We sell cleaning machines to hospitals, clinics and hotels through dealers. They are asking for a mobile robot that disinfects empty rooms with UV-C light and a dry peroxide mist, and we plan to build 600 a year.

1. Size: at most 550 × 550 × 1,500 mm and 65 kg filled. It must turn on the spot inside a 600 mm circle.
2. Travel: at least 0.7 m/s, over door sills of 8 mm. It must climb a 5 degree ramp and hold there without power.
3. Light must reach all sides at once. Use the 36 W 2G11 twin-tube lamp our dealers stock: 410 mm long below its holder, with 17.5 mm tubes at 21 mm centres.
4. Staff change lamps without tools. Leaning on the lamp guard with 30 N must not touch the glass.
5. It carries 1.5 L of disinfectant, with the level visible from outside. Overfilling or a failed feed must not wet the electrics.
6. It runs for 2 hours with light and mist on, and charges at a dock or by cord.
7. Staff must be able to push it after a breakdown. The handle must withstand 300 N, backward or down.
8. With its wheels blocked, a level push at the handle of 15 % of its weight, from any side, must not tip it.
9. It must avoid people, furniture and stairs, and stop on touch from any side. Light and mist must go out when someone comes near, even if the software hangs.
10. Dealers service it with hand tools. Parts that wear in the mist system must come out without dismantling the robot.
11. This is a middle-priced professional machine. Cost matters, but less than downtime.
12. We are an assembler with a small sheet-metal and machining shop. We can buy plastic moulds, but not stamping or die-casting dies, and we have no welding fixtures.

**Design reasoning**

**A tall body on a small base**

The lamp alone needs 410 mm, and drive, liquid and screen must stack around it, so this will be a tower. I expect 55 kg, or 56.5 kg filled, which is 554 N. A 5 degree ramp then pulls with 554 × sin 5° = 48 N, and the push test asks for 83 N at handle height.

Two driven wheels on the centre line let the robot turn about its own middle. A steered front wheel would swing the tail out. Driven wheels at one end would shift the turning centre and widen the circle. Four castors carry the corners. With six wheels on an uneven floor, rigid drive wheels could hang free, so each sits in a sprung slider. Two springs press with about 65 N each, and with the unsprung weight a wheel bears 163 N.

The castors keep 554 − 326 = 228 N, so a front pair carries 114 N. I size for a 10 mm sill, to have margin. A 25 mm radius wheel needs 114 × 20/15 = 152 N. After slide friction I count on 154 N per wheel, and with a grip of 0.6 that gives 185 N of pull.

Each wheel is a direct-drive hub motor with a 170 mm tyre, rated 5 N m and 12 N m at peak. The ramp takes 48 × 0.085 / 2 = 2.0 N m per wheel and the sill 6.5 N m, then 277 × 0.035 = 9.7 N m as the drive wheels lift the robot over it. At 540 degrees per second it travels at 0.80 m/s. A geared motor would work, but it adds length beside a battery that already fills the middle. Spring-applied brakes of 2.5 N m hold 2 × 2.5 / 0.085 = 59 N without power.

The sliders are milled aluminium. Each runs on two hardened 12 mm posts, which also tie the base plate to the plate above. The tyre stands 47 mm outside the posts, so each linear bearing sees 163 × 47 / 2 / 28 = 137 N. The whole robot on one wheel would make that 465 N, which is a lot for so small a bearing, so its static rating must be checked.

The castors must swivel inside the safety edge, so they cannot stand far enough out to resist a push. A base at the full 550 mm would add only 554 × 25 / 1,138 = 12 N of push, and makes the robot clumsier between beds. Instead I hang four fixed rollers 2 mm above the floor, 202 mm ahead of the axle and 175 mm behind it. A polyurethane buffer stiffens each wheel slide after 2 mm of lift, so the wheels prop the body sideways.

**Light out, hands off**

Bare lamps round a central mast would send half their light into the mast and each other. I use four bays at 45 degrees to the heading, each with one lamp and a polished aluminium reflector. Through a 98 mm window each tube sees at least 50 degrees to either side, so the four fields overlap. The windows stay open, because ordinary clear plastics stop 254 nm light. The spaces between the bays take the tank at the rear and the electronics on the right.

Three 4 mm stainless rods guard each lamp. They stand 13 mm in front of the glass and span 459 mm. Held firmly at the foot and resting at the top, a rod takes about 34 N before it bends that far. With a loose foot it would take half. At 30 N the foot sees about 0.19 × 30 × 459 / 6.3 = 415 MPa, so the rod must be hard-drawn.

The drum is split at the sides, and each half pulls out of four rubber grommets. A rod must rise 23.3 mm to clear its lower holes, and there is 23.5 mm under the top deck. That is tight, so the rod must be cut 3 mm shorter, and the first build must prove it.

**Liquid above, electrics beside it**

Ultrasonic atomisers want a shallow, constant depth, which a 1.5 L tank cannot give as it empties. So the tank is slim and upright behind a sight slit, and feeds a separate chamber through a solenoid valve with two seats in series. A float switch keeps 35 mm over the discs, and a second one, 8 mm higher, cuts the coil of the second seat. A tank in the base would lower the centre of mass by only 1.5 × 560 / 56.5 = 15 mm, and would need a pump.

A blower takes filtered room air through its own hose, drives it through the chamber and up a 40 mm riser to six outlets in the head. That stream bypasses the boards and power units. If both seats fail, an overflow pipe leads to a drip tray and a hose to the floor. Overfilling runs out over the filler basin's sill. The tank, chamber and pipes are polypropylene, with FKM pipe seals.

**Plates, pillars and covers**

A welded frame needs fixtures we lack. I stack laser-cut plates on turned pillars and, in the tower, on sawn square posts: steel up to the mid deck, aluminium above. At 600 a year the sheet parts are cut and bent, which asks for flat blanks, open bends and threads tapped in the plate or pressed in as nuts. The covers are moulded with walls of about 3 mm and draft. The base, skirt and collar are ABS. The tower covers are ASA, which stands UV better, though its life beside these lamps needs a test. There are 38 moulded kinds, and that is where the tooling money goes.

A 300 N pull at the handle acts 873 mm above the mid deck, a moment of 262 N m. The four waist pillars stand 112 mm apart fore and aft, so each sees about 1.2 kN. Of the plates, the 4 mm mid deck works hardest: 139 N m at the rear pair over a net width of some 420 mm is 124 MPa on average, against a yield of 235 MPa. The handle's 22 × 15 mm aluminium bar sees only 300 × 194 / 4 / 825 = 18 MPa. Steel plates behind the shoulder spread its screw loads.

**Seeing people**

Lidar, camera and sonars slow the robot near things. A sprung bumper and a rubber safety edge stop it on touch, and three drop sensors watch for stairs. Four radars look out over the lamps. Their contacts lie in series in the coil supply of the lamp and mist relays, so a moving person or a pulled plug puts both out without the controller's software.

The motors, battery, lamps, sensors, valves and computer are bought. Motor cables leave through the hollow axles and loop to the driver. One trunk rises through grommeted slots.

**Building and opening it**

The base goes together first: pillars, wheel units, driver, tray, top plate, castors, then the battery from below. Covers, mid deck and mist chamber follow. The tower is built aside and lowered onto four pillars. Top deck, shoulder and head close it, and the drum halves snap on last. For service, the atomisers unscrew downward and come out through a soft cover in the skirt. With the upper covers, riser, wiring and feed hose released, four screws free the tower. The battery drops out below, which is a workshop job.

**Against the brief**

- Size: met, 498 × 494 × about 1,350 mm. Turning sweeps about 526 mm. The wider base that tipping asks for stays within 550 mm and sweeps about 526 + 50 = 576 mm.
- Mass: met by estimate, 56.5 kg filled.
- Speed: met, 0.80 m/s. Ramp: met, 59 N of holding against 48 N.
- Sill: to be tested, since the grip of 0.6 is assumed.
- Light all round: met from about 0.2 m off the base outward; nearer, the gaps between the windows stay dark. Lamp change without tools: to be tested, with 0.2 mm to spare.
- Guard at 30 N: to be tested, 34 N if the rod's foot holds firm. Play in its holes eats most of that margin, so the rods must grow to 5 mm, for 37 N even with a loose foot.
- Liquid: met, the tank holds 1.57 L and the slit shows its level down to the last 0.26 L. Spills: to be tested. A single valve that sticks would wet the floor, where someone can slip, so the second seat, with a float switch of its own, shuts off the tank. If both fail, the floor still gets wet.
- Two hours: missed while it drives. The pack's 48 × 12 = 576 Wh allows 288 W, and lamps and atomisers take 9 A × 24 V = 216 W before losses and travel. Other units add 34 W and the released brakes 29 W, which leaves 9 W. A 15 Ah pack would allow 360 W, but needs room. The atomisers may use 1.5 / 2 = 0.75 L an hour, which must be measured.
- Charging by dock or cord: met on the robot's side. Dock and charger are still to be chosen.
- Pushing after a breakdown: met, through a brake-release switch. Without power the brakes drag at 59 N, and a flat pack is a likely breakdown, so the switch has a small reserve battery that bypasses the main fuse and switch. Its 11 Wh hold off both brakes, which take 29 W, for 11 × 0.85 / 29 = 0.32 h. It charges from the pack, so after long storage it can be flat too.
- Handle at 300 N: to be tested, for local stress in the mid deck and at the shoulder.
- Tipping: missed. I estimate 88 N forward, but 81 N sideways, 72 to 75 N aslant and 70 N backward, against 83 N. On open floor the brakes slip or the robot swivels first. Rollers alone can't cure it, since sideways the robot tips over its drive wheels. The base must take the full 550 mm after all, for 81 + 12 = 93 N sideways and 72 + 12 = 84 N aslant, with the rear rollers 50 mm further out for 70 + 554 × 50 / 1,138 = 94 N. The front ones must move 25 mm ahead and all four 25 mm sideways, or a push forward and aslant gains only 5 N. The 84 N aslant are only just enough, so a push test must confirm them. The wheels, base plate, covers and safety edge have to be laid out anew for this.
- Avoiding people, furniture and stairs: to be tested. From 0.8 m/s the brakes need 56.5 × 0.8² / (2 × 59) = 0.31 m, but the front drop sensors see only 0.25 m ahead of the castors. The motors must help to brake, and how has to be worked out.
- Stop on touch: missed above the bumper, and at the sides and rear above the safety edge, which runs round the whole base. From 0.2 m/s in reverse the brakes would need 56.5 × 0.2² / (2 × 59) = 0.019 m, more than the safety edge's 14 mm. So the robot reverses at 0.1 m/s, and they need 56.5 × 0.1² / (2 × 59) = 0.005 m. Ahead, the bumper has only 3 mm left once its switches open, so near things the robot creeps at 0.05 m/s, for 56.5 × 0.05² / (2 × 59) = 0.0012 m. What it rolls before the brakes grip comes on top, so a touch test must confirm both speeds. Contact strips must guard the tower, the handle and the sides and rear of the base, clear of the lamp windows. Their course over the covers and their wiring have to be worked out.
- Light and mist out near people: to be tested. The circuit doesn't wait for the controller. But the radars take someone who keeps still for part of the room, and a safeguard for that is still to be found.
- Service: to be tested. The atomisers come out through a 90 mm opening, which is tight for a hand. On their way they pass over the reserve battery and can drip on it, so its case and plugs must be splash-proof. The filter, blower and feed valve lie deeper, but come up through the opening in the lower deck once the drum halves are off. The filter has the tightest way: it is 44 mm wide, and has 142 − 89 = 53 mm between the chamber's lid and the collar. A trial must show that it can be pressed back into its seat from there.
- Price: not costed, which must come before the moulds. Tooling limits: met, with no stamping, die-casting or welding of the frame, if a moulder welds the plastic tank, mist chamber and manifold.

The model that follows doesn't have the wider base with its rollers, the contact strips, a safeguard for people who keep still, the new guard rods or the larger pack yet. All hold up its release, the first four because people could be hurt.

design.py (build123d, millimetres) builds the pieces and their assembly, and ends with product, the parts list, where each made piece names the folder of its shop programs. Its other words: bodies: what moves as one, the first standing still; joins: how the copies of a body hold; joints: a tree, each at 0 in the pose drawn; holds_by: the pair that keeps a setting, or hand, or load; stops: copies that meet at the end of a range; followers: pushed along until they touch; rolls: how it runs on the floor; springs: their two ends; cables: drawn only; order: each copy with the way it comes from, and how far; show: about six seconds of the product at work; along: threaded on before the wire is fixed; bends: pressed aside as the other moves; carries: the load of its use; yearly: how many are made in a year; spec: the ratings, loads, sizes and flows of such a product; drives: what moves each axis; tools: tool points with their payload. Part 1 of 5:

FILE: design.py
"""Mobile UV-C and dry-mist disinfection robot: z up, +y forward, +x to its right."""
import math
from functools import cache

from build123d import *


# ---- mouldings and screws
WALL, BASE_WALL, DRAFT, BOND = 3, 3.5, 1, 0.1
SLOPE, LEAST_SLOPE = math.tan(math.radians(DRAFT)), math.tan(math.radians(0.6))
CLEAR = {3: 3.4, 4: 4.5, 5: 5.5, 6: 6.6, 12: 12.4, 22: 22.4}
PITCH = {3: 0.5, 4: 0.7, 5: 0.8, 6: 1}
PILOT = {2.9: 2.3, 3.5: 2.8, 4.2: 3.3}
CLINCH_HOLE = {3: 4.2, 4: 5.4}  # self-clinching nuts and standoffs


def four(x, y, cx=0, cy=0):
    return [(cx + x, cy + y), (cx - x, cy + y), (cx - x, cy - y), (cx + x, cy - y)]


def pair(x, y, cx=0):
    return [(cx + x, y), (cx - x, y)]


def polar(r, angle, across=0):
    c, s = math.cos(math.radians(angle)), math.sin(math.radians(angle))
    return (r * c - across * s, r * s + across * c)


AXES, BAYS, SIDES = (0, 90, 180, 270), (45, 135, 225, 315), (0, 180)

# ---- running gear
TRACK, TYRE_D, TYRE_W, STROKE = 370, 170, 40, 10
AXLE_Z, WHEEL_X = TYRE_D / 2, TRACK / 2
AXLE_D, AXLE_FLATS, AXLE_END = 15, 12, 66
GUIDE_X, GUIDE_Y, GUIDE_D = 138, 46, 12
BUSH_D, BUSH_L, POST_BORE = 19, 28, 13  # two linear ball bearings KH1228 run on each post, in a bore of H7
SLIDER_W, SLIDER_L, SLIDER_H, SLIDER_Z, JAW_L = 26, 120, 60, 84, 50
CAP_T, CAP_HOLE, CAP_GAP, STOP_T = 8, 17, 0.5, 2
# Each spring presses with 65 N, so that a wheel bears 163 N: less the slides' friction they pull 185 N, and a 10 mm sill asks 155 at most.
# The brakes hold 59 N without power, against 48 N on a ramp of 5 degrees, and stop it from 0.8 m/s in 0.3 m with all castors down.
SPRING_OD, SPRING_WIRE, SPRING_COILS, SPRING_FREE = 24, 2, 8, 100
# After 2 of lift a slider meets its buffer of 200 N/mm: a drive wheel props the robot as it leans sideways.
BUFFER_D, BUFFER_GAP, BUFFER_SEAT = 19, 2, (18.7, 6)
CASTORS, CASTOR_PLATE, CASTOR_HOLE, CASTOR_D, CASTOR_TRAIL, CASTOR_T = four(126, 151), 50, 19, 50, 18, 2.5
CASTOR_SWEEP = 88  # the castors swivel as far out as the safety edge allows
# Four anti-tip rollers hang just above the floor, as far out as the base covers them. Blocked, it tips under 88 N of push at the handle
# (81 sideways, 70 backward); the brakes slip at 59 N, so it rolls or swivels away first.
ROLLER_X, ROLLER_FRONT, ROLLER_REAR, ROLLER_D, ROLLER_W, ROLLER_GAP = 58, 202, -175, 40, 16, 2
ROLLER_PLATE, ROLLER_OFFSET, ROLLER_HOLE = (44, 20, 5), 5, 16
ROLLER_Z, ROLLER_SPOTS = ROLLER_GAP + ROLLER_D / 2, pair(ROLLER_X, ROLLER_FRONT) + pair(ROLLER_X, ROLLER_REAR)
ROLLER_SCREWS = [q for x, y in ROLLER_SPOTS for q in pair(ROLLER_HOLE, y - ROLLER_OFFSET, x)]

# ---- frame
BASE_PLATE_T, PLATE_T, LOWER_DECK_T, TOP_DECK_T = 5, 4, 6, 4
BASE_PLATE_Z, TOP_PLATE_Z, MID_DECK_Z, LOWER_DECK_Z, TOP_DECK_Z = 67, 210, 261, 545, 1059
ON_BASE, ON_TOP_PLATE, ON_MID = BASE_PLATE_Z + BASE_PLATE_T, TOP_PLATE_Z + PLATE_T, MID_DECK_Z + PLATE_T
ON_LOWER, ON_TOP = LOWER_DECK_Z + LOWER_DECK_T, TOP_DECK_Z + TOP_DECK_T
PILLAR_L, SLIDER_TOP = TOP_PLATE_Z - ON_BASE, SLIDER_Z + SLIDER_H
SPRING_L = TOP_PLATE_Z - SLIDER_TOP
BASE_PLATE, TOP_PLATE_R, MID_DECK_R, DECK_R = (416, 412, 146), 210, 231, 185.5
BASE_PILLARS, BASE_PILLAR_D = four(150, 115), 16
GUIDES = four(GUIDE_X, GUIDE_Y)
SPIGOT_HOLE, SPIGOT_L, LEAD_IN = 8, 3, 0.3  # each pillar has a spigot in both of its plates; the holes of the guide posts are reamed
SLOT_PILLARS, SLOT_PILLAR_D = pair(104, 5) + pair(95, -125), 20
WAIST_PILLARS = four(97, 56)  # the tower, with its skirt, lifts off these after four screws
TOWER_WASHER = (17, 6.4, 3)  # DIN 7349: a screw's 6 kN press on the deck with 34 MPa
POST_R, POST_W, POST_L = 112, 20, TOP_DECK_Z - ON_LOWER
POST_FACE, POSTS = POST_R + POST_W / 2, [polar(POST_R, a) for a in BAYS]
POST_PINS, POST_PIN_DEPTH = [(6, 6), (-6, -6)], 7  # two pins clock each post on the lower deck
HAND_OPENING = [(-135, -42), (-29, -42), (-29, 27), (36, 27), (36, 56), (64, 94), (64, 135), (-50, 135), (-50, 42), (-135, 42)]  # to the feed hose and valve, and round the intake hose
TRUNK_X, TRUNK_Y, TRUNK_SLOT = 118, -112, (90, 28, 10)  # the harness rises at the rear of the base and on the right of the tower
BRACKET_T = 2
PANEL_X, PANEL_W, PANEL_FOOT, PANEL_FEET, PANEL_HEADS = 66, 100, 24, [(51, 35), (51, -35)], [(79, 35), (79, -35)]
SIDE_BRACKET_W, SIDE_BRACKET_FEET = 70, [(198, 22), (198, -22)]
TAB_ANGLES, TAB_R, TAB_W, TAB_Z = (22.5, 157.5, 247.5, 292.5), 187.8, 24, 1072

# ---- electric units
TRAY_Z = 36.5  # underside of the base and of the battery's cradle
BATTERY, BATTERY_PLAY, BATTERY_PLUG, PAD_T, PAD_FITTED = (150, 205, 106), 1.5, (49, 85), 6, 4.2
BATTERY_Z = TRAY_Z + BRACKET_T + PAD_FITTED
BATTERY_TOP = BATTERY_Z + BATTERY[2]
FRAME_TOP = BATTERY_TOP + PAD_FITTED + BRACKET_T
FRAME_FLANGE, FRAME_FEET, CRADLE_FEET = 102, four(92, 38), four(92, 62) + pair(92, 0)
EAR_T = 4
DRIVER_HOLES = four(35, 72)
CONTACTOR_AT, CONTACTOR_EAR = (-45, -150), 31
FUSE_AT, FUSE_EAR, FUSE_STUDS = (45, -146), 28, [q for y in (18, 6, -6, -18) for q in pair(14, y)]
DIODE_AT, DIODE_EAR, DIODE_STUDS, DIODE_H = (127, -86), 18, [(-9, 0), (0, 0), (9, 0)], 18
SMALL_CONVERTER_AT, SMALL_CONVERTER_EAR = (0, 136), 43
DOCK_AT, DOCK_EAR, DOCK_H, DOCK_PAD_H = (0, 169), 30, 36, 6  # the pads hang 8 under the safety edge, so the dock's springs pass beneath it
# Two drop sensors look ahead out of the lidar's slot, and see the floor 250 before the castors and outside the wheels.
# A third looks straight down at the rear, 44 before the castors: it reverses at 0.1 m/s.
DROP_ANGLES, DROP_BEND_U, DROP_BEND, DROP_ARM, DROP_FEET, REAR_DROP_AT = (60, 120), 187, 40, 25, [(177, 9), (177, -9)], (0, -177)
DROP_NOTCH_U, DROP_NOTCH_W = 208, 20
LIDAR_AT, LIDAR_D, LIDAR_H = (0, 150), 76, 41
LIDAR_HOLES = [polar(26, a) for a in (90, 210, 330)]
COMPUTER_Z, COMPUTER_HOLES = 790, (62, 25)
CONVERTER_AT, CONVERTER_HOLES = (-155, 0), (25, 62)
RESERVE_AT, RESERVE_EARS = (164, 44), [(0, 41), (0, -41)]  # the brake release has a small battery of its own
BOARD_Z, BOARD, BOARD_HOLES, BOARD_T, STANDOFF_L = 640, (88, 150), four(39, 70) + pair(39, 0), 1.6, 12
BOARD_X, STANDOFFS = PANEL_X - BRACKET_T + STANDOFF_L, [(y, BOARD_Z + z) for y, z in BOARD_HOLES]
SERVICE_Y, SERVICE_W, SERVICE_FEET = -164, 60, pair(18, -184)  # main switch and brake release lie behind the hatch
TOGGLE_X, TOGGLE_Z = 14, 366
SERVICE_HOLES = pair(-TOGGLE_X, TOGGLE_Z)
BALLAST_R, BALLAST_EAR, LEAD_HOLE, BUSH_HOLE = 142, 55, (104, 27), 14
SPEAKER_X, SPEAKER_Z, SPEAKER_EAR, SPEAKER_FEET = 162, 1140, 34, [(144, 25), (144, -25)]
# The camera's lenses stand in the hood's skin. It sees from 25 degrees up to 55 down: what hangs at the height of the head from 0.57 m,
# a table top from 0.2 m, the floor from 0.76 m.
CAMERA_Y, CAMERA_Z, CAMERA_TILT, CAMERA_EYES, EYE_D, BARREL_L = 190, 1086, 15, (-26, 0, 26), 8, 10
CAMERA, CAMERA_EAR, CAMERA_BEND, CAMERA_BOSSES = (72, 14, 11), 22, 9, pair(44, 1108)
RELAY_Z, RELAY_EAR, STRIP_LEAD = 895, 31, polar(209.4, -7)
PLUGS = {  # every lead has a socket of its own on the controller board
    "supply": (-25, -67), "coil": (-13, -67), "driver": (0, -67), "rear strip": (13, -67), "front strip": (24, -67),
    "sonar 1": (-35, -24), "sonar 2": (-35, -37), "sonar 3": (-35, -50), "edge": (-35, -12),
    "drop 1": (-35, 34), "drop 2": (-35, 23), "drop 3": (-35, 12), "bumper 1": (-35, 53), "bumper 2": (-35, 44),
    "ring 1": (35, -41), "ring 2": (35, -54), "valve": (35, -28), "stop": (35, -14),
    "presence 1": (35, 15), "presence 2": (35, 34), "presence 3": (35, 53), "presence 4": (23, 67), "relays": (0, 67), "computer": (-22, 67),
    "blower": (-22, 55), "level": (-26, 45), "gauge": (-9, 55), "neck": (2, 55)}
# A radar looks out over each lamp, from the deck's rim. It measures range, bearing and speed of each echo, and has the wheels' speeds by CAN:
# what moves only as the robot's own travel makes it seem to is the room, and anything else opens its contact.
RADAR_U, RADAR_EAR, RADAR_H = 166, 20, 30

# ---- base covers; a row is height, half width, half length, fullness
HULL = [(64, 237, 222, 2.5), (102, 240, 228, 2.4), (140, 240, 232, 2.27), (178, 239, 235, 2.15), (210, 237, 236, 2.06), (240, 236, 236, 2)]
BASE_Z, BASE_TOP, SIDE_X, SHELL_SEAM, SIDE_OPENING = 70, 231, 230, 0.4, 76
MAGNET, MAGNET_Y = (10, 4), 14  # they hold each side trim on the steel bracket behind it
SIDE_BRACKET_FACE = SIDE_X - MAGNET[1]
BASE_CHAMFER = [(275, 52), (275, 183), (214, 244)]
TRAY = [(TRAY_Z, 215, 212, 2.5), (58, 228.8, 220.8, 2.5), (BASE_Z - 0.5, 229, 221, 2.5)]
TRAY_SCREWS, TRAY_OPEN_R, TRAY_BOSS_D = pair(88, -190), 185, 11.4
TRAY_BOSS_BORE, CARRIER_HOLE = 5.6, 5  # room round the M4 screws for the shrinkage of these wide mouldings
TRAY_HOLE_ANGLES, TRAY_HOLE_Z, TRAY_HOLE_D = (35, 145), 63, 5
WHEEL_SLOT = (156, 209, 91)
EDGE_PLAN, EDGE_Z, EDGE_TOP, EDGE_T = (235, 233, 2.4), TRAY_Z - BASE_WALL, 54, 14
CARRIER_SCREWS, EDGE_LEAD_Y = [(0, 198), (0, -198)] + pair(88, 190) + four(178, 103), -84
RING_Z, TRIM_R, LIGHT_R, SIDE_CAP_R, TRIM_T, TRIM_FLARE = 132, 74, 60, 48, 3, (8, 14)
SHELL_SCREWS, TRIM_PEG, TRIM_PEG_D = four(24, 48, cy=RING_Z), (62, -48), 4
# Lidar, sonars and camera slow it to 0.05 m/s near a thing: the brakes then need 1.2, and the bumper has 3 left once its switches open.
BUMPER_Y, BUMPER_TRAVEL, BUMPER_PROUD, RECESS = 82, 4, 2.5, 6
BUMPER_TOP, BUMPER_FOOT, BUMPER_TAB, BUMPER_Z = 186, 92, 77, 138
BUMPER_RIBS, RIB_H, RIB_HALF, RIB_REACH = (111, 164), 9, 12, 226
BUMPER_NOTCH_X, BUMPER_NOTCH = 25, (12, 4)
BUMPER_POST_X, BUMPER_POST_D = 70, 8.5
BUMPER_SEAT, WELL_Y, GUIDE_END = 221, 203, 190
BUMPER_SWITCH_AT = [(0, y, z) for y, z in zip((218, 223), BUMPER_RIBS)]  # one behind each rib, since the panel rocks on its posts
PLUNGER_TIP, PUSHER = 9, (1.8, 8, 12)
BUMPER_SPRING = dict(wire=1, outer=14, active_coils=5, free_length=26, fitted_length=BUMPER_SEAT - WELL_Y)
LENS_X, LENS_Z, LENS_DEPTH = (124, 184), (73, 88), 1.5
SONAR_ANGLES, SONAR_Z, SONAR_GAP, SONAR_D = (52, 90, 128), 203, 22, 12
LABEL, LABEL_Z, LABEL_Y, LABEL_R, LABEL_T = (78, 51), 175, -234, 300, 0.5
LABEL_HALF = math.degrees(LABEL[0] / 2 / LABEL_R)
SOCKET_Z, SOCKET_WELL_R, SOCKET_Y, SOCKET_CAP_Y, SOCKET_CAP_R = 126, 17, -217, -228, 20
PULL_TAB, PULL_TAB_Z = (22, 14, 2.4), 3
SLOT_R, ON_SLOT, GUIDE_T, GUIDE_W = 227, BASE_TOP + WALL, 3, 16
GUIDE_SCREWS = [polar(217, a) for a in (37, 143)]
SLOT_WEDGE, FRONT_GUIDE_END, REAR_GUIDE_HALF, REAR_GUIDE_H = [(230, -82), (36, 95)], -55, 38, MID_DECK_Z - ON_SLOT - 0.5

# ---- tower covers; a profile point is radius, height and, if rounded, the corner's radius
BODY_R, WAIST_FLANGE_R = 191, 142
SKIRT = [(236.5, 259), (229, 296, 160), (203, 371, 600), (165, 450), (155.8, 450), (155.2, 484)]
HATCH, HATCH_Z, HATCH_HOLE_R, NAIL_NOTCH = (84, 78), 366, 34, (10, 18)
COVER, COVER_Y, COVER_Z, COVER_HOLE_R = (100, 97), 40, 388, 45  # the round cover on the right leads to the drain and the atomisers
COLLAR = [(165, 450.5), (160.8, 462, 30), (160.1, 500, 1), (WAIST_FLANGE_R, 500)]
COLLAR_ANGLES, COLLAR_SCREW_Z, COLLAR_SCREW_R, SKIRT_PAD_R = (15, 195), 474, 160.6, 157
SEAM_W, SEAM_DEPTH, BLANK_D, BLANK_AT = 0.8, 0.5, 20, (-34, 478)  # the collar's two seams and its round blank are grooves
DISH = [(WAIST_FLANGE_R, 500), (160.3, 500, 1), (161.5, 511, 14), (190.7, 533, 14), (BODY_R, ON_LOWER)]
CATCH_X, CATCH_Y, CATCH_FOOT, CATCH_W, CATCH_H = 38, 164, 181, 22, 19  # each drum half pulls off four grommets
DISH_SCREWS, CATCH_SCREWS, RING_SCREWS = [polar(148, a) for a in AXES], four(CATCH_X, 174), pair(178, 0)
TRIM_RING_H, RING_FLANGE_R = 11, 172
TRIM_RING = [(RING_FLANGE_R, 0), (BODY_R + 0.2, 0), (BODY_R + 0.4, TRIM_RING_H)]
DRUM_GAP, DRUM_SEAM = 1, 0.5
DRUM_Z, DRUM_TOP = ON_LOWER + TRIM_RING_H + DRUM_GAP, TOP_DECK_Z - TRIM_RING_H - DRUM_GAP
DRUM_STUDS, STUD_Y, STUD_THREAD = pair(CATCH_X, ON_LOWER + WALL + CATCH_H) + pair(CATCH_X, TOP_DECK_Z - WALL - CATCH_H), CATCH_Y + BRACKET_T + 3, 10
DRUM_RIB_T, DRUM_RIB_END, DRUM_RIB_SLOPE = 1.5, 80, 0.009
SEAM_TAB_ZS, SEAM_TAB_STAGGER = (685, 805, 925), 8  # tabs of each half reach behind the other's edge, and keep the seams flush
SEAM_TAB_X, SEAM_TAB_L, SEAM_TAB_LEAD, SEAM_TAB_PLAY = 183, 8, (2.5, 5), 0.3
BLADE_X, BLADE_Y, BLADE_L, BLADE_H = 182.5, 19, 16, 15  # a fork at each corner of a half slides onto a blade of the trim ring
FORK_X, FORK_Z, FORK_SLOT, FORK_MOUTH, FORK_LEAD, FORK_END_PLAY = 176, 3, 3.2, 8, 5, 2
FACET_U, FACET_R, FACET_Z, FACET_RAMP = 177, 400, (576, 1017), 0.5
WINDOW_HALF, WINDOW_Z = 49, (580, 1013)
SLIT_W, SLIT_Z, TICKS = 14, (595, 800), 9
SHOULDER = [(191.5, TOP_DECK_Z), (189.9, 1212, 5), (169, 1233.5, 8), (77, 1236), (76, 1241, 1), (21, 1241)]
GRILLE_Z, GRILLE_PITCH, GRILLE_W = 1096, 7, 2.6
GRILLE_ENDS = [(-80, 88), (-88, 88), (-94, 88), (-98, 87), (-100, 86), (-101, 84), (-101, 81), (-101, 78), (-99, 73), (-94, 68), (-87, 61), (-75, 52)]
HOOD_Y, HOOD_Z = 100, 1070  # the hood is a moulding of its own
LAP, LAP_GAP, LAP_T, LAP_ROOT = 10, 0.2, 3, 3  # it is cemented on a lip of the shoulder that runs all round the seam
LAP_BACK = WALL + LAP_GAP + LAP_T
KEY_W, KEY_PLAY = 2.2, 0.1  # two keys centre it in notches of that lip
HOOD_KEYS = [(1077, 6, 190, 4), (1232, 4, 123, 22)]  # middle height, height, front end and length of each key
SCREEN, SCREEN_Y, SCREEN_Z, SCREEN_LEAN, SCREEN_BODY = (184, 118), 165.5, 1159, 30, (164, 94, 10)
HOOD_HALF, CHIN_Z, CHIN_SLOPE = 99, 1101, 1.4
FLAP_HALF, FLAP_Z, HINGE_Y, HINGE_Z, FLAP_GAP, FLAP_TAIL_R, PIN_D, PIN_L = 48, 1196, -121, 1229.5, 5.4, 5, 3, 12
FLAP_CORNER = 22
FLAP_OPEN = 75.8  # it meets the head's band, 61 from its hinge; the forks pinch its pins, and it stays there
HANDLE_R, HANDLE_W, HANDLE_HALF, HANDLE_Z, HANDLE_T, HANDLE_CAP_H = 244, 22, 136, 1131, 15, 6
HANDLE_FEET, HANDLE_PITCH, HANDLE_SEAT, HANDLE_THREAD = (233.5, 306.5), 5, 190.8, 11
HANDLE_ANGLES = [a + s * HANDLE_PITCH / 2 for a in HANDLE_FEET for s in (-1, 1)]
BACKING_R, BACKING_T, BACKING_H, BACKING_HALF = 187.2, 3, 84, 7  # steel plates spread the handle's load in the shoulder
STOP_ANGLE, STOP_Z, STOP_WELL_R, STOP_DEPTH, STOP_FLANGE_R, STOP_RIM = 210, 1187, 18, 9, 21, 1.2  # the mushroom stands 11 proud
NECK, NECK_WALL = [(47.5, 1241), (48.5, 1253, 12), (58, 1261.8)], 2.5
HEAD_R, BAND_Z, BAND_TOP, HEIGHT = 144, 1286, 1310, 1350
HEAD_LIP_R, HEAD_RIB_D = HEAD_R - WALL - 1.1, 1.9  # the lips clear the band, and three ribs centre it
BOWL = [(0, 1262), (66, 1262, 50), (118, 1274, 90), (HEAD_R, BAND_Z)]
DOME = [(HEAD_R, BAND_TOP), (HEAD_R - 0.1, BAND_TOP + 3, 6), (138, 1324, 20), (109, 1344, 70), (40, HEIGHT, 400), (0, HEIGHT)]
NOZZLE_ANGLES, NOZZLE_R, NOZZLE_D, NOZZLE_PAD, NOZZLE_PROUD, NOZZLE_MOUTH = range(-5, 355, 60), 120, 20, (30, 36), 6, 24
HEAD_SCREWS, HEAD_JOINT_Z = [polar(80, a + 30) for a in NOZZLE_ANGLES], 1330
NECK_SCREWS, LED_BOARD_Z, LED_BOARD_R, NECK_LEAD, BOARD_REST = [polar(33, a) for a in BAYS], 1245, (22, 42), (33, 0), (0, 28)

# ---- lamp bays, along the bay's own x
REFLECTOR_T, REFLECTOR_Z, REFLECTOR_BACK, REFLECTOR_MOUTH = 0.8, (570, 1029), 30, (169, 54)
LAMP_U, LAMP_TOP, LAMP_L, TUBE_D, TUBE_V = 142, 1004, 410, 17.5, 10.5  # 2G11, 36 W
HOLDER_V, HOLDER_Z, CLIP_Z, REFLECTOR_SCREW_Z = 16, LAMP_TOP + 11, 636, 940
CLIP_T, CLIP_GRIP, LAMP_REST = 0.6, 0.3, (16, 34, 25)  # the clip hooks round both tubes, and a sponge keeps the lamp up in its holder
ROD_U, ROD_VS, ROD_D, ROD_L = 166, (-30, 0, 30), 4, 488  # a rod lifts out of its lower holes, to change the lamp
ROD_SEAT_D, ROD_SEAT = 4.1, 3.5

# ---- mist unit
TANK_Y, TANK_R, TANK_TOP, TANK_WALL = -117, 48, 812, 2.5
TANK_LUGS, TANK_LUG_TIP, TANK_FILL, TANK_OUTLET = [polar(60, a) for a in (90, 210, 330)], 67, -19, 32
FILLER_Y, FILLER_D, FILLER_TOP = TANK_Y + TANK_FILL, 25, 1176  # the filler tube pulls out of its two seals, and frees the tank
CUP_Z, CUP_HALF, CUP_BACK, CUP_FALL, THROAT_R, CAP_R = 1186, 56, -112, 0.1, 15, 19  # the cup closes the whole opening under the flap: too much runs out over the sill
VENT_AT, VENT_TOP, VENT_BARB = (28, -121), 1206, 12  # the tank breathes through a hose that ends above that sill
CHAMBER_Z, CHAMBER_TOP, CHAMBER_R, CHAMBER_FLANGE = 396, 478, 70, 89
LID_SCREW_R, LID_RIB_RS, LID_RIB_T, LID_RIB_H = 80, (73, 87), 2.2, 10  # eight screws hold the lid by its ribbed rim
CHAMBER_PILLARS, LID_NUTS = [polar(LID_SCREW_R, a) for a in BAYS], [polar(LID_SCREW_R, a) for a in AXES]
LID_SCREWS = CHAMBER_PILLARS + LID_NUTS
# Atomisers (M25 x 1.5) and drain coupling (M12 x 1) screw hand-tight into the floor from below, over the drip tray. Through the service
# cover a hose is clicked into the drain; then each atomiser is unplugged, screwed out downward and taken out the same way.
TRANSDUCERS, ATOMISER_D, ATOMISER_HEAD = [polar(36, a) for a in BAYS], 25, 16
DRAIN_AT, DRAIN_D, DRAIN_ANGLE, FLOOR_BOSS = (52, 0), 12, 12, 9
FLOOR_PORTS, PORT_Z = [(at, ATOMISER_D) for at in TRANSDUCERS] + [(DRAIN_AT, DRAIN_D)], CHAMBER_Z - FLOOR_BOSS
# If both seats of the feed valve stick, the tank's 11 ml/s leave by the overflow pipe, the drip tray and a hose to the floor.
OVERFLOW_AT, OVERFLOW_TOP, OVERFLOW_PIPE = (0, 52), 450, (12, 9, 150)
SPILL_AT, SPILL_OUT, SPILL_BARB, SPILL_HOSE_D, SPILL_HOLE = (-72, 30), (-116, 86), (16, 11, 7.6), 14, 20
GASKET_RS, GASKET_T, GASKET_FITTED, GASKET_STOP_D = (69, 75.5), 5, 3, 8  # the gasket lies over the chamber's wall, inside the stops
DRIP_T, DRIP_R, DRIP_BOSS = 2.5, 92, 14
LID_Z = CHAMBER_TOP + GASKET_FITTED
ON_LID = LID_Z + WALL
BLOWER_Y, BLOWER_HOLES, BLOWER_H, VALVE_X, FLOAT_X = 46, [(16, 16), (-16, -16)], 23, -48, 48
# The feed valve has two seats in series. A second float switch cuts the second seat's coil, 8 above the working level and 8 under the overflow.
VALVE_COIL, OVERFILL_AT, FLOAT_DEPTHS = 9, (0, -48), (35, 43)
# The blower breathes room air from the lidar's slot, through a filter in the mid deck and a hose: no mist passes the electrics, with the fan on or off.
INTAKE_AT, INTAKE_HOLE, INTAKE_HOSE, INTAKE_SPIGOT, FILTER = (44, 114), 35, (34, 30), (30.4, 13), (44, 36)
FILTER_Z, BLOWER_MOUTH = ON_MID + 1.5, BLOWER_H + 5
SOCKET_GRIP, SOCKET_SLOPE, SEAL_T, SEAL_L, SEAL_GRIP = 0.1, 0.009, 3, 10, 0.6  # tubes and seals sit in taper sockets
RISER_D, RISER_WALL, RISER_TOP, MANIFOLD_TOP, MANIFOLD_LID_T = 40, 2, 1285, 1309, 2
PIPE_PLAY, PIPE_CHAMFER, MANIFOLD_RIB_R = 2, 0.8, 40  # a rib in the head's top backs the manifold as the riser goes in
BARB_D, BARB_BORE, TANK_BARB = 5.8, 3, 16  # the barbs take a hose of 5 x 8


# ---------------------------------------------------------------- shapes that many pieces share
def figure(points):
    """A closed outline; a third number rounds that corner."""
    with BuildSketch() as s:
        Polygon(*[p[:2] for p in points], align=None)
        for p in points:
            if len(p) > 2 and p[2] > 0:
                fillet(s.vertices().sort_by_distance((p[0], p[1], 0))[0], p[2])
    return s.sketch


def inset(points, depth):
    """An open profile moved to its left by depth; the corner radii follow."""
    ways = [(Vector(*b[:2]) - Vector(*a[:2])).normalized() for a, b in zip(points, points[1:])]
    moved = []
    for p, a, b in zip(points, ways[:1] + ways, ways + ways[-1:]):
        mitre = Vector(-a.Y - b.Y, a.X + b.X) * (depth / (1 + a.dot(b)))
        radius = p[2] - math.copysign(1, a.cross(b).Z) * depth if len(p) > 2 else 0
        on_axis = p[0] == 0 and a.X != 0 and a == b
        moved.append((0 if on_axis else p[0] + mitre.X, p[1] + mitre.Y, radius))
    return moved


def turned(points):
    with BuildPart() as p:
        revolve(Plane.XZ * figure(points), Axis.Z)
    return p.part


def stretched(points, more):
    """An open profile, run on past both of its ends."""
    def past(end, near):
        q = Vector(*end[:2]) + (Vector(*end[:2]) - Vector(*near[:2])).normalized() * (more if end[0] else 0)
        return (q.X, q.Y)
    return [past(points[0], points[1]), *points[1:-1], past(points[-1], points[-2])]


def filled(points):
    """All that lies between a profile and the axis."""
    first, last = points[0], points[-1]
    return turned([(0, first[1])] * bool(first[0]) + list(points) + [(0, last[1])] * bool(last[0]))


def walled(points, wall):
    """A round wall behind a profile, cut level at an end that rises or falls."""
    inner = inset(points, wall)
    for end, near in ((0, 1), (-1, -2)):
        rise = inner[near][1] - inner[end][1]
        if abs(rise) > 1:
            inner[end] = (inner[end][0] + (inner[near][0] - inner[end][0]) * (points[end][1] - inner[end][1]) / rise, points[end][1])
    return turned(list(points) + inner[::-1])


def bent(points, thickness, radius):
    """The section of a bent sheet whose metal lies to the left of the points."""
    face = [points[0]]
    for a, b, c in zip(points, points[1:], points[2:]):
        left = (b[0] - a[0]) * (c[1] - b[1]) > (b[1] - a[1]) * (c[0] - b[0])
        face.append((*b, radius + thickness * left))
    face.append(points[-1])
    return figure(face + inset(face, thickness)[::-1])


def prism(sketch, plane, length, taper=0):
    with BuildPart() as p:
        extrude(plane * sketch, length, dir=plane.z_dir, taper=taper)
    return p.part


def level(z):
    return Plane.XY.offset(z)


def upright(y):
    """The plane at y that faces backward; its axes are x and z."""
    return Plane.XZ.offset(-y)


def block(x0, x1, y0, y1, z0, z1):
    return Solid.make_box(x1 - x0, y1 - y0, z1 - z0, Plane((x0, y0, z0)))


def rod(d, start, way, length):
    return Solid.make_cylinder(d / 2, length, Plane(start, z_dir=way))


def peg(d, root, way, length, slope=LEAST_SLOPE):
    """A boss or core pin, d across at its root, with draft."""
    return Solid.make_cone(d / 2, d / 2 - slope * length, length, Plane(root, z_dir=way))


def oblong(length, width, radius, at=(0, 0)):
    with BuildSketch() as s:
        with Locations(at):
            RectangleRounded(length, width, radius)
    return s.sketch


def oval(length, width, at):
    with BuildSketch() as s:
        with Locations(at):
            Ellipse(length / 2, width / 2)
    return s.sketch


def holes(spots, d):
    with BuildSketch() as s:
        with Locations(*spots):
            Circle(d / 2)
    return s.sketch


def tapped(d, depth, start, way):
    """A blind thread, with the tap drill's hole and point under it."""
    core, deep = (d - PITCH[d]) / 2, depth + 3 * PITCH[d]
    return facing(start, way) * turned([(0, 0), (d / 2, 0), (d / 2, depth), (core, depth), (core, deep), (0, deep + core * math.tan(math.radians(31)))])


def drilled(d, depth, start, way):
    """A blind hole, with the drill's point under it."""
    return facing(start, way) * turned([(0, 0), (d / 2, 0), (d / 2, depth), (0, depth + d / 2 * math.tan(math.radians(31)))])


def countersunk(start, way, length):
    """The seat of an ISO 10642 M4 screw."""
    return facing(start, way) * turned([(0, -1), (4.5, -1), (4.5, 0), (CLEAR[4] / 2, 4.5 - CLEAR[4] / 2), (CLEAR[4] / 2, length), (0, length)])


def facing(point, way):
    return Plane(point, z_dir=way).location


def radial(r, angle, z, across=0):
    return (*polar(r, angle, across), z)


def outward(angle, sign=1):
    return radial(sign, angle, 0)


def shifted(spots, at):
    return [(x + at[0], y + at[1]) for x, y in spots]


def turned_spots(spots, angles):
    return [polar(x, a, y) for a in angles for x, y in spots]


def plan_radius(angle, a, b, n):
    c, s = polar(1, angle)
    return (abs(c / a) ** n + abs(s / b) ** n) ** (-1 / n)


def hull(rows, grow=0.0, ruled=False):
    """A loft through slightly squared rounds, each grown all round."""
    angles = [7.5 * k for k in range(48)]
    wires = [Wire([Edge.make_spline([radial(plan_radius(t, a + grow, b + grow, n), t, z) for t in angles], periodic=True, parameters=list(range(49)))]) for z, a, b, n in rows]
    return Solid.make_loft(wires, ruled)


UP, DOWN, AHEAD, BACK, RIGHT, LEFT = (0, 0, 1), (0, 0, -1), (0, 1, 0), (0, -1, 0), (1, 0, 0), (-1, 0, 0)
CUT, KEEP = Mode.SUBTRACT, Mode.INTERSECT


# ---------------------------------------------------------------- covers, drawn about the robot's axis from the floor
# A form is a cover's solid body, taken at a depth under its skin.
@cache
def base_hull(depth):
    return hull(HULL, -depth)


@cache
def base_form(depth):
    side, far = SIDE_X - depth, 300
    with BuildPart() as p:
        add(base_hull(depth))
        add(filled(inset(BASE_CHAMFER, depth)), mode=KEEP)
        narrow = side - far * LEAST_SLOPE
        add(prism(figure([(side, -5), (side, 0), (narrow, far), (-narrow, far), (-side, 0), (-side, -5)]), level(0), far), mode=KEEP)
    return p.part


def bumper_outline(grow):
    """What the bumper covers, seen from the front."""
    def section(y, g):
        half = [(270, BUMPER_TOP + g), (270, BUMPER_TAB - g), (198 - g, BUMPER_TAB - g), (188 - g, BUMPER_FOOT - g)]
        return Wire.make_polygon([(x, y, z) for x, z in half + [(-x, z) for x, z in half[::-1]]])
    start = BUMPER_Y - grow if grow >= 0 else BUMPER_Y + BUMPER_TRAVEL
    return Solid.make_loft([section(start, grow - 1), section(start + 190, grow - 1 + 190 * LEAST_SLOPE * (1 if grow >= 0 else -0.1))], True)


@cache
def front_form(depth):
    with BuildPart() as p:
        add(base_form(depth))
        add(bumper_outline(depth) - base_hull(RECESS + depth), mode=CUT)
        for x, z in pair(BUMPER_POST_X, BUMPER_Z):  # spring wells
            add(peg(19 + 1.6 * depth, (x, WELL_Y + 26 - depth, z), BACK, 26, SLOPE), mode=CUT)
    return p.part


@cache
def rear_form(depth):
    """The rear shell is drawn facing forward, like the front one, and turned round when it is fitted."""
    with BuildPart() as p:
        add(base_form(depth))
        add(peg(2 * SOCKET_WELL_R + 0.5 + 1.6 * depth, (0, 24 - SOCKET_Y - 0.8 * depth, SOCKET_Z), BACK, 24), mode=CUT)
        add(peg(2 * SOCKET_CAP_R + 1 + 1.6 * depth, (0, 12 - SOCKET_CAP_Y - 0.8 * depth, SOCKET_Z), BACK, 12), mode=CUT)
    return p.part


def lens_outline(grow):
    (x0, x1), (z0, z1) = LENS_X, LENS_Z
    return prism(figure([(x0 - grow, z0 - grow, 1), (x1 + grow, z0 - grow, 1), (x1 - 2 + grow, z1 + grow, 8 + grow), (x0 - grow, z1 + grow, 1)]), upright(260), 170)


def shell_screw_places():
    return [((s * (SIDE_X - y * LEAST_SLOPE), y, z), (-s, 0, 0)) for s in (1, -1) for y, z in SHELL_SCREWS if y > 0]


def trim_peg_places():
    return [((s * SIDE_X, TRIM_PEG[0], RING_Z + TRIM_PEG[1]), (-s, 0, 0)) for s in (1, -1)]


def shell_screw_holes():
    return [countersunk(at, way, 6) for at, way in shell_screw_places()] + [rod(TRIM_PEG_D + 1.5, at, way, 7) for at, way in trim_peg_places()]


def shell_half(form):
    with BuildPart() as p:
        add(form(0))
        add(form(BASE_WALL), mode=CUT)
        add(block(-300, 300, SHELL_SEAM, 300, BASE_Z, BASE_TOP), mode=KEEP)
        add(rod(SIDE_OPENING, (-300, 0, RING_Z), RIGHT, 600), mode=CUT)
        seat = lens_outline(0.3) - base_hull(LENS_DEPTH)
        add([seat, seat.mirror(Plane.YZ)], mode=CUT)
    return p.part


def sonar_modules():
    """The middle of each module's face, and the way it looks."""
    return [(radial(plan_radius(a, *hull_row(SONAR_Z)) - 0.5, a, SONAR_Z), outward(a)) for a in SONAR_ANGLES]


def sonar_places():
    """The same for each of its two probes."""
    return [(Vector(at) + Vector(radial(0, a, 0, s * SONAR_GAP / 2)), way) for a, (at, way) in zip(SONAR_ANGLES, sonar_modules()) for s in (1, -1)]


@cache
def front_shell_moulding():
    with BuildPart() as p:
        add(shell_half(front_form))
        for x, z in pair(BUMPER_POST_X, BUMPER_Z):  # guides of the bumper's posts
            add(peg(14.4, (x, WELL_Y - 1, z), BACK, WELL_Y - 1 - GUIDE_END))
            add(peg(BUMPER_POST_D + 0.9, (x, WELL_Y + 1, z), BACK, 16), mode=CUT)
        for x, y, z in BUMPER_SWITCH_AT:  # seats of its switches
            add(peg(18.4, (x, y + 3, z), BACK, 9))
            add(peg(10.6, (x, y + 10, z), BACK, 18), mode=CUT)
    return p.part


def make_front_shell():
    with BuildPart() as p:
        add(front_shell_moulding())
        add(shell_screw_holes(), mode=CUT)
        add([rod(12, (x, y + 10, z), BACK, 18) for x, y, z in BUMPER_SWITCH_AT], mode=CUT)  # M12 x 1: each switch is set by its thread
        add([rod(SONAR_D + 0.2, Vector(at) - Vector(way) * 8, way, 12) for at, way in sonar_places()], mode=CUT)
    return p.part


def label_seat(grow, height):
    return rod(2 * (LABEL_R + grow), (0, -LABEL_Y - LABEL_R, LABEL_Z - height / 2), UP, height)


@cache
def rear_shell_moulding():
    with BuildPart() as p:
        add(shell_half(rear_form))
        add(prism(oblong(LABEL[0] + 1.4, LABEL[1] + 1.4, 1, (0, LABEL_Z)), upright(260), 40) - label_seat(-LABEL_T - BOND, 80), mode=CUT)
        add(rod(CLEAR[22], (0, 200, SOCKET_Z), AHEAD, 40), mode=CUT)
    return p.part


def make_rear_shell():
    with BuildPart() as p:
        add(rear_shell_moulding())
        add(shell_screw_holes(), mode=CUT)
    return p.part


def make_rating_plate():
    with BuildPart() as p:
        with BuildSketch(Plane.XZ.rotated((0, 0, 90 - LABEL_HALF))):
            with Locations((LABEL_R - LABEL_T / 2, 0)):
                Rectangle(LABEL_T, LABEL[1])
        revolve(axis=Axis.Z, revolution_arc=2 * LABEL_HALF)
    return p.part


def make_socket_cap():
    """A soft plug over the charging socket, with a pull tab, a nail notch and a gripping ring."""
    r, grip = SOCKET_CAP_R, SOCKET_WELL_R + 0.2
    with BuildPart() as p:
        add(turned([(0, 2), (grip - 2.1, 2), (grip - 2, -7), (grip - 0.6, -7), (grip + 0.3, -5.5), (grip - 0.06, -4.5), (grip, 0), (r, 0), (r - 0.2, 5, 2.5), (0, 5)]))
        add(prism(oblong(*PULL_TAB[:2], 3, (r, 0)), level(PULL_TAB_Z), PULL_TAB[2], 2 * DRAFT))
        add(prism(oblong(14, 4, 1.5, (0, 11)), level(4), 2), mode=CUT)
    return p.part


def make_right_lens():
    with BuildPart() as p:
        add(lens_outline(0))
        add(base_hull(-0.6), mode=KEEP)
        add(base_hull(LENS_DEPTH - BOND), mode=CUT)
    return p.part


def make_left_lens():
    with BuildPart() as p:
        add(make_right_lens())
        mirror(about=Plane.YZ, mode=Mode.REPLACE)
    return p.part


def hull_row(z):
    low, high = next((u, v) for u, v in zip(HULL, HULL[1:]) if v[0] >= z)
    return [u + (v - u) * (z - low[0]) / (high[0] - low[0]) for u, v in zip(low[1:], high[1:])]


@cache
def bumper_form(depth):
    with BuildPart() as p:
        add(base_hull(depth - BUMPER_PROUD))
        for z in BUMPER_RIBS:
            a, b, n = hull_row(z)
            half, top = RIB_HALF - 0.7 * depth, BUMPER_PROUD + RIB_H - depth
            rows = [(z + f * half, a + g, b + g, n) for f, g in ((-1, top - 12), (-0.55, top - 3), (0, top), (0.55, top - 3), (1, top - 12))]
            reach = RIB_REACH - depth
            nose = prism(figure([(reach, 90), (reach - 190 * SLOPE, 280), (190 * SLOPE - reach, 280), (-reach, 90)]), level(0), 300)
            add(hull(rows) & nose)
    return p.part


def make_bumper():
    with BuildPart() as p:
        add(bumper_form(0))
        add(bumper_form(WALL), mode=CUT)
        add(bumper_outline(-1), mode=KEEP)
        add([prism(oblong(BUMPER_NOTCH[0], 2 * BUMPER_NOTCH[1], 1, at), upright(245), 20) for at in pair(BUMPER_NOTCH_X, BUMPER_TOP - 1)], mode=CUT)
        for x, z in pair(BUMPER_POST_X, BUMPER_Z):  # posts and spring seats
            add(peg(15, (x, BUMPER_SEAT + 9, z), BACK, 9) & base_hull(-1))
            add(peg(11.4, (x, BUMPER_SEAT, z), AHEAD, 9) & base_hull(0.4), mode=CUT)
            add(peg(BUMPER_POST_D + 0.3, (x, BUMPER_SEAT + 6, z), BACK, BUMPER_SEAT + 6 - GUIDE_END, 0.009) & base_hull(-1))
            add(peg(PILOT[4.2], (x, GUIDE_END, z), AHEAD, 33, 0.009), mode=CUT)
        for x, y, z in BUMPER_SWITCH_AT:  # webs in the ribs that push the switches
            add(prism(oblong(*PUSHER[:2], 0.5, (x, z)), upright(y + PLUNGER_TIP + PUSHER[2]), PUSHER[2], 0.6))
    return p.part


def make_side_trim():
    drop, (flare, foot) = RING_Z - BASE_Z + 4, TRIM_FLARE
    side = [(TRIM_R + 2 + flare, -drop), (TRIM_R + 2, foot - drop), (TRIM_R, 0)]
    with BuildPart() as p:
        with BuildSketch():
            with BuildLine():
                ThreePointArc((TRIM_R, 0), (0, TRIM_R), (-TRIM_R, 0))
                Polyline(*[(-x, y) for x, y in side[::-1]], *side)
            make_face()
        extrude(amount=TRIM_T)
        chamfer(p.edges().group_by(Axis.Z)[-1], 1.5)
        add(rod(2 * LIGHT_R + 0.4, (0, 0, -1), UP, TRIM_T + 2), mode=CUT)
        add([peg(TRIM_PEG_D, (*at, 0), DOWN, 4) for at in pair(*TRIM_PEG)])
    return p.part


def make_light_disc():
    with BuildPart() as p:
        with BuildSketch():
            Circle(LIGHT_R)
        extrude(amount=TRIM_T)
    return p.part


def make_side_cap():
    with BuildPart() as p:
        add(turned([(0, 0), (SIDE_CAP_R, 0), (SIDE_CAP_R - 0.3, 2, 1.5), (20, 3, 300), (0, 3)]))
    return p.part


@cache
def tray_form(depth):
    (z0, a0, b0, n), middle, (z2, a2, b2, _) = TRAY
    rows = [(z0 + depth, a0 + 0.4 * depth, b0 + 0.35 * depth, n), (middle[0] + 0.3 * depth, *middle[1:]), (z2 + depth, a2 + 0.2 * depth, b2 + 0.13 * depth, n)]
    return hull(rows, -depth, ruled=True)


def floor_openings():
    """Room for the wheels, and for the battery to come out."""
    _, x, y = WHEEL_SLOT
    with BuildSketch() as s:
        RectangleRounded(2 * x, 2 * y, 4)
        Circle(TRAY_OPEN_R)
    return s.sketch


def castor_rooms():
    """What each castor sweeps."""
    r = CASTOR_SWEEP / 2
    return [Pos(*at) * turned([(0, EDGE_Z), (r + 2, EDGE_Z), (r - 11, CASTOR_D), (0, CASTOR_D)]) for at in CASTORS]


def roller_rooms():
    """A window for each anti-tip roller, open inward."""
    with BuildPart() as p:
        loft([level(z) * oblong(ROLLER_W + more, ROLLER_D + reach, 2, (0, (reach - ROLLER_D) / 2)) for z, more, reach in ((EDGE_Z, 10, 20), (EDGE_TOP, 9, 4))])
    return [Pos(x, y) * Rot(0, 0, 180 * (y < 0)) * p.part for x, y in ROLLER_SPOTS]


@cache
def tray_moulding():
    with BuildPart() as p:
        add(tray_form(0))
        add(tray_form(BASE_WALL), mode=CUT)
        extrude(level(EDGE_Z) * floor_openings(), 22, mode=CUT)
        add(castor_rooms() + roller_rooms(), mode=CUT)
        for at in TRAY_SCREWS + CARRIER_SCREWS:
            add(peg(TRAY_BOSS_D, (*at, TRAY_Z + 1), UP, BASE_PLATE_Z - TRAY_Z - 1))
            add(peg(TRAY_BOSS_BORE, (*at, BASE_PLATE_Z), DOWN, BASE_PLATE_Z - TRAY_Z, 0.009), mode=CUT)
    return p.part


def tray_hole_places():
    return [(radial(plan_radius(a, *TRAY[-1][1:]) + 1, a, TRAY_HOLE_Z), outward(a, -1)) for a in TRAY_HOLE_ANGLES]


def make_tray():
    with BuildPart() as p:
        add(tray_moulding())
        add([rod(TRAY_HOLE_D, at, way, 7) for at, way in tray_hole_places()], mode=CUT)
    return p.part


def edge_hull(z0, z1, grow, lean=SLOPE):
    """Its outline starts at the rear."""
    a, b, n = EDGE_PLAN
    return Rot(0, 0, -90) * hull([(z, b + (z - EDGE_TOP) * lean, a + (z - EDGE_TOP) * lean, n) for z in (z0, z1)], grow, ruled=True)


def edge_lead_notch():
    return prism(oblong(50, 5, 1, (WHEEL_SLOT[1] + 15, EDGE_LEAD_Y)), level(EDGE_Z - 1), 5.5, DRAFT)

def make_edge_carrier():
    with BuildPart() as p:
        add(edge_hull(EDGE_Z, EDGE_TOP, 0))
        add(edge_hull(TRAY_Z, EDGE_TOP + 1, -BASE_WALL, 2 * SLOPE), mode=CUT)
        with BuildSketch(level(EDGE_Z - 5)):
            add(floor_openings())
            add(holes(CASTORS, CASTOR_SWEEP))
            add([oblong(ROLLER_W + 10, 2 * ROLLER_D - 2, 2, at) for at in pair(ROLLER_X, ROLLER_FRONT - ROLLER_D / 2) + pair(ROLLER_X, ROLLER_REAR + ROLLER_D / 2)])
            add(holes(CARRIER_SCREWS, CARRIER_HOLE))
            add(holes(TRAY_SCREWS, 10))  # room for their heads
        extrude(amount=12, mode=CUT)
        add(edge_lead_notch(), mode=CUT)
    return p.part


def make_safety_edge():
    a, b, n = EDGE_PLAN
    rows = [(z, a + g, b + g, n) for z, g in ((EDGE_Z, EDGE_T - 4), (EDGE_Z + 4, EDGE_T), (EDGE_TOP - 4, EDGE_T), (EDGE_TOP, EDGE_T - 4))]
    with BuildPart() as p:
        add(hull(rows, ruled=True))
        add(edge_hull(EDGE_Z - 1, EDGE_TOP + 1, BOND), mode=CUT)
    return p.part


def slot_wall_outline(depth):
    with BuildSketch() as s:
        Circle(SLOT_R - depth)
        wedge = [q[:2] for q in inset(SLOT_WEDGE + [(-x, y) for x, y in SLOT_WEDGE[::-1]], depth)]
        add(figure(wedge + [(-240, -240), (240, -240)]), mode=KEEP)
    return s.sketch


def make_slot_cover():
    """The floor of the lidar's slot, and the wall that closes its rear."""
    high = MID_DECK_Z - ON_SLOT
    with BuildPart() as p:
        add(prism(slot_wall_outline(0.3), level(ON_SLOT), high, DRAFT))
        add(prism(slot_wall_outline(WALL + 0.6), level(ON_SLOT), high, -DRAFT), mode=CUT)
        notch = figure([(0, -20), radial(300, 270 - REAR_GUIDE_HALF - 2.5, 0)[:2], (0, -400), radial(300, 270 + REAR_GUIDE_HALF + 2.5, 0)[:2]])
        add(prism(notch, level(ON_SLOT), high, -DRAFT), mode=CUT)
        with BuildSketch(level(BASE_TOP)):
            Circle(SLOT_R)
            add(holes([LIDAR_AT], LIDAR_D + 2), mode=CUT)
            add(holes(SLOT_PILLARS, SLOT_PILLAR_D + 0.5), mode=CUT)
            add(oblong(*TRUNK_SLOT, (0, TRUNK_Y)), mode=CUT)
            add(holes([SPILL_AT], SPILL_HOLE), mode=CUT)
        extrude(amount=WALL)
        for at in GUIDE_SCREWS:
            add(peg(6.2, (*at, BASE_TOP), DOWN, 7))
            add(peg(PILOT[2.9], (*at, ON_SLOT), DOWN, 8, 0.009), mode=CUT)
    return p.part


def arc_band(outer, width, height):
    with BuildPart() as p:
        with BuildSketch():
            Circle(outer)
            Circle(outer - width, mode=CUT)
            with Locations((0, FRONT_GUIDE_END + 300)):
                Rectangle(600, 600, mode=KEEP)
        extrude(amount=height)
    return p.part


def arc_wall(outer, thickness, height, half):
    with BuildPart() as p:
        with BuildSketch(Plane.XZ.rotated((0, 0, 270 - half))):
            with Locations((outer - thickness / 2, height / 2)):
                Rectangle(thickness, height)
        revolve(axis=Axis.Z, revolution_arc=2 * half)
    return p.part


def make_front_light_guide():
    with BuildPart() as p:
        add(arc_band(SLOT_R, GUIDE_W, GUIDE_T))
        extrude(holes(GUIDE_SCREWS, CLEAR[3]), GUIDE_T, mode=CUT)
    return p.part


def make_rear_light_guide():
    return arc_wall(SLOT_R, GUIDE_T, REAR_GUIDE_H, REAR_GUIDE_HALF)


@cache
def skirt_form(depth):
    return filled(stretched(inset(SKIRT, depth), 5))


def hatch_outline(grow):
    return prism(oval(HATCH[0] + 2 * grow, HATCH[1] + 2 * grow, (0, HATCH_Z)), upright(-150), 160)


@cache
def hatch_opening():
    with BuildPart() as p:
        notch = prism(oblong(*NAIL_NOTCH, 3, (HATCH[0] / 2, HATCH_Z + NAIL_NOTCH[1] / 2)), upright(-150), 160)
        add((hatch_outline(0.4) + notch) - skirt_form(1.5))
        add(rod(2 * HATCH_HOLE_R, (0, -150, HATCH_Z), BACK, 150) - skirt_form(BASE_WALL + 0.3))
    return p.part


def cover_outline(grow):
    return prism(oval(COVER[0] + 2 * grow, COVER[1] + 2 * grow, (COVER_Y, COVER_Z)), Plane.YZ.offset(120), 190)


def cover_round(r):
    return rod(2 * r, (120, COVER_Y, COVER_Z), RIGHT, 180)


@cache
def cover_opening():
    with BuildPart() as p:
        add(cover_outline(0.4) - skirt_form(2))
        add(cover_round(COVER_HOLE_R) - skirt_form(BASE_WALL + 0.3))
    return p.part


def skirt_blank():
    """Its spigot has play in the collar, and bears on four pads."""
    (_, foot), (r, top) = SKIRT[-2:]
    with BuildPart() as p:
        add(walled(SKIRT, BASE_WALL))
        add([Rot(0, 0, COLLAR_ANGLES[0] + a) * prism(oblong(4, 12, 1, (SKIRT_PAD_R + 0.3 - 2, 0)), level(foot - 1), top - foot - 1, 0.6) for a in AXES])
    return p.part


def make_skirt():
    with BuildPart() as p:
        add(skirt_blank())
        add([hatch_opening(), cover_opening()], mode=CUT)
        add([rod(CLEAR[4], radial(150, a, COLLAR_SCREW_Z), outward(a), 12) for a in COLLAR_ANGLES], mode=CUT)
    return p.part


def make_hatch():
    with BuildPart() as p:
        add((hatch_outline(0) & skirt_form(-0.8)) - skirt_form(1.4))
        for r, depth in ((HATCH_HOLE_R - 0.1, 0.5), (HATCH_HOLE_R + 0.5, BASE_WALL + 0.1)):  # spigot and bead
            ring = rod(2 * r, (0, -150, HATCH_Z), BACK, 100) - rod(2 * HATCH_HOLE_R - 4.4, (0, -150, HATCH_Z), BACK, 100)
            add((ring & skirt_form(depth)) - skirt_form(BASE_WALL + 1.5))
        add(rod(12, (0, -150, HATCH_Z + 22), BACK, 100) - skirt_form(0), mode=CUT)  # thumb dimple
    return p.part


def make_service_cover():
    with BuildPart() as p:
        add((cover_outline(0) & skirt_form(-0.3)) - skirt_form(1.9))
        for r, depth in ((COVER_HOLE_R - 0.1, 0.5), (COVER_HOLE_R + 0.5, BASE_WALL + 0.1)):  # spigot and bead
            add(((cover_round(r) - cover_round(COVER_HOLE_R - 2.2)) & skirt_form(depth)) - skirt_form(BASE_WALL + 1.5))
    return p.part


@cache
def collar_form(depth):
    return filled(stretched(inset(COLLAR, depth), 5))


def collar_blank_groove():
    return prism(holes([BLANK_AT], BLANK_D) - holes([BLANK_AT], BLANK_D - 2 * SEAM_W), Plane.YZ.offset(140), 30) - collar_form(SEAM_DEPTH)


@cache
def collar_moulding():
    top = COLLAR[-1][1]
    with BuildPart() as p:
        add(walled(COLLAR, WALL))
        seam = block(155, 175, -SEAM_W / 2, SEAM_W / 2, COLLAR[0][1] - 1, top + 1) - collar_form(SEAM_DEPTH)
        add([seam, seam.mirror(Plane.YZ), collar_blank_groove()], mode=CUT)
        for at in DISH_SCREWS:
            add(peg(7.4, (*at, top - 1), DOWN, 11))
            add(peg(PILOT[3.5], (*at, top - 12), UP, 13, 0.009), mode=CUT)
    return p.part


def make_collar():
    with BuildPart() as p:
        add(collar_moulding())
        add([countersunk(radial(COLLAR_SCREW_R, a, COLLAR_SCREW_Z), outward(a, -1), 6) for a in COLLAR_ANGLES], mode=CUT)
    return p.part


def make_dish():
    with BuildPart() as p:
        add(walled(DISH, WALL))
        for at in CATCH_SCREWS + RING_SCREWS:
            add(peg(8.6, (*at, LOWER_DECK_Z - 28), UP, 28) & filled(inset(DISH, 1)))
            add(peg(PILOT[4.2], (*at, LOWER_DECK_Z), DOWN, 16), mode=CUT)
        extrude(level(DISH[0][1] - 1) * holes(DISH_SCREWS, 3.9), WALL + 2, mode=CUT)
    return p.part


def make_trim_ring():
    with BuildPart() as p:
        add(walled(TRIM_RING, WALL))
        extrude(holes(CATCH_SCREWS + RING_SCREWS, CLEAR[4] + 0.5), WALL, mode=CUT)
        with BuildSketch(level(WALL)):  # two ribs clock each drum catch
            with Locations(*[q for x, y in four(CATCH_X, CATCH_FOOT - 5) for q in pair(CATCH_W / 2 + 1.1, y, x)]):
                Rectangle(1.8, 8)
        extrude(amount=BRACKET_T, taper=DRAFT)
        with BuildSketch(level(WALL)):  # blades for the drum's forks
            with Locations(*four(BLADE_X, BLADE_Y)):
                SlotOverall(BLADE_L, WALL, rotation=90)
        extrude(amount=BLADE_H, taper=DRAFT)
    return p.part


@cache
def drum_form(depth):
    z0, z1 = FACET_Z
    facet = inset([(FACET_R + 20, z0 - 20 * FACET_RAMP), (FACET_R, z0, 5), (FACET_R, z1, 5), (FACET_R + 20, z1 + 20 * FACET_RAMP)], depth)
    with BuildPart() as scoop:
        revolve(Plane.XZ.rotated((0, 0, -17)) * figure(facet), Axis.Z, 34)
    with BuildPart() as p:
        add(Rot(0, 0, -90) * filled([(BODY_R - depth, DRUM_Z - 2 * depth), (BODY_R - depth, DRUM_TOP + 2 * depth)]))
        add([Rot(0, 0, a) * Pos(FACET_U - FACET_R, 0) * scoop.part for a in BAYS[:2]], mode=CUT)
    return p.part


def drum_windows():
    u = FACET_U - FACET_R + math.sqrt(FACET_R ** 2 - WINDOW_HALF ** 2)
    x0, x1 = polar(u, BAYS[0], WINDOW_HALF)[0], polar(u, BAYS[0], -WINDOW_HALF)[0]
    return [prism(oblong(x1 - x0 + 1, WINDOW_Z[1] - WINDOW_Z[0] + 1, 6, (s * (x0 + x1) / 2, sum(WINDOW_Z) / 2)), upright(170), 110, 0.6) for s in (1, -1)]


def drum_rib(inner, edge, z):
    """A level rib inside the drum's right side, drafted toward the seam; edge leads from its tip into the wall."""
    tip = edge[0][1]
    half, draft = DRUM_RIB_T / 2, (DRUM_RIB_END - tip) * DRUM_RIB_SLOPE
    section = [(tip, z - half), (DRUM_RIB_END, z - half - draft), (DRUM_RIB_END, z + half + draft), (tip, z + half)]
    outline = [(inner, tip), *edge, (BODY_R, edge[-1][1]), (BODY_R, DRUM_RIB_END), (inner - draft, DRUM_RIB_END)]
    with BuildPart() as p:
        extrude(level(z) * figure(outline), WALL, both=True)
        add(prism(figure(section), Plane.YZ, BODY_R), mode=KEEP)
        add(drum_form(WALL - 1), mode=KEEP)
    return p.part


def seam_tab(z):
    x, (across, along) = BODY_R - WALL - SEAM_TAB_PLAY, SEAM_TAB_LEAD
    return drum_rib(SEAM_TAB_X, [(x - across, -SEAM_TAB_L), (x, along - SEAM_TAB_L), (x + (SEAM_TAB_L - along) * SLOPE, DRUM_SEAM)], z)


def drum_fork(z):
    mouth, end = BLADE_Y - BLADE_L / 2, BLADE_Y + BLADE_L / 2 + FORK_END_PLAY
    side = [(FORK_MOUTH / 2, mouth), (FORK_SLOT / 2 + BLADE_L * DRUM_RIB_SLOPE, mouth + FORK_LEAD), (FORK_SLOT / 2, end, 1)]
    return drum_rib(FORK_X, [(BLADE_X + s * half, *rest) for s in (-1, 1) for half, *rest in side[::-s]], z)
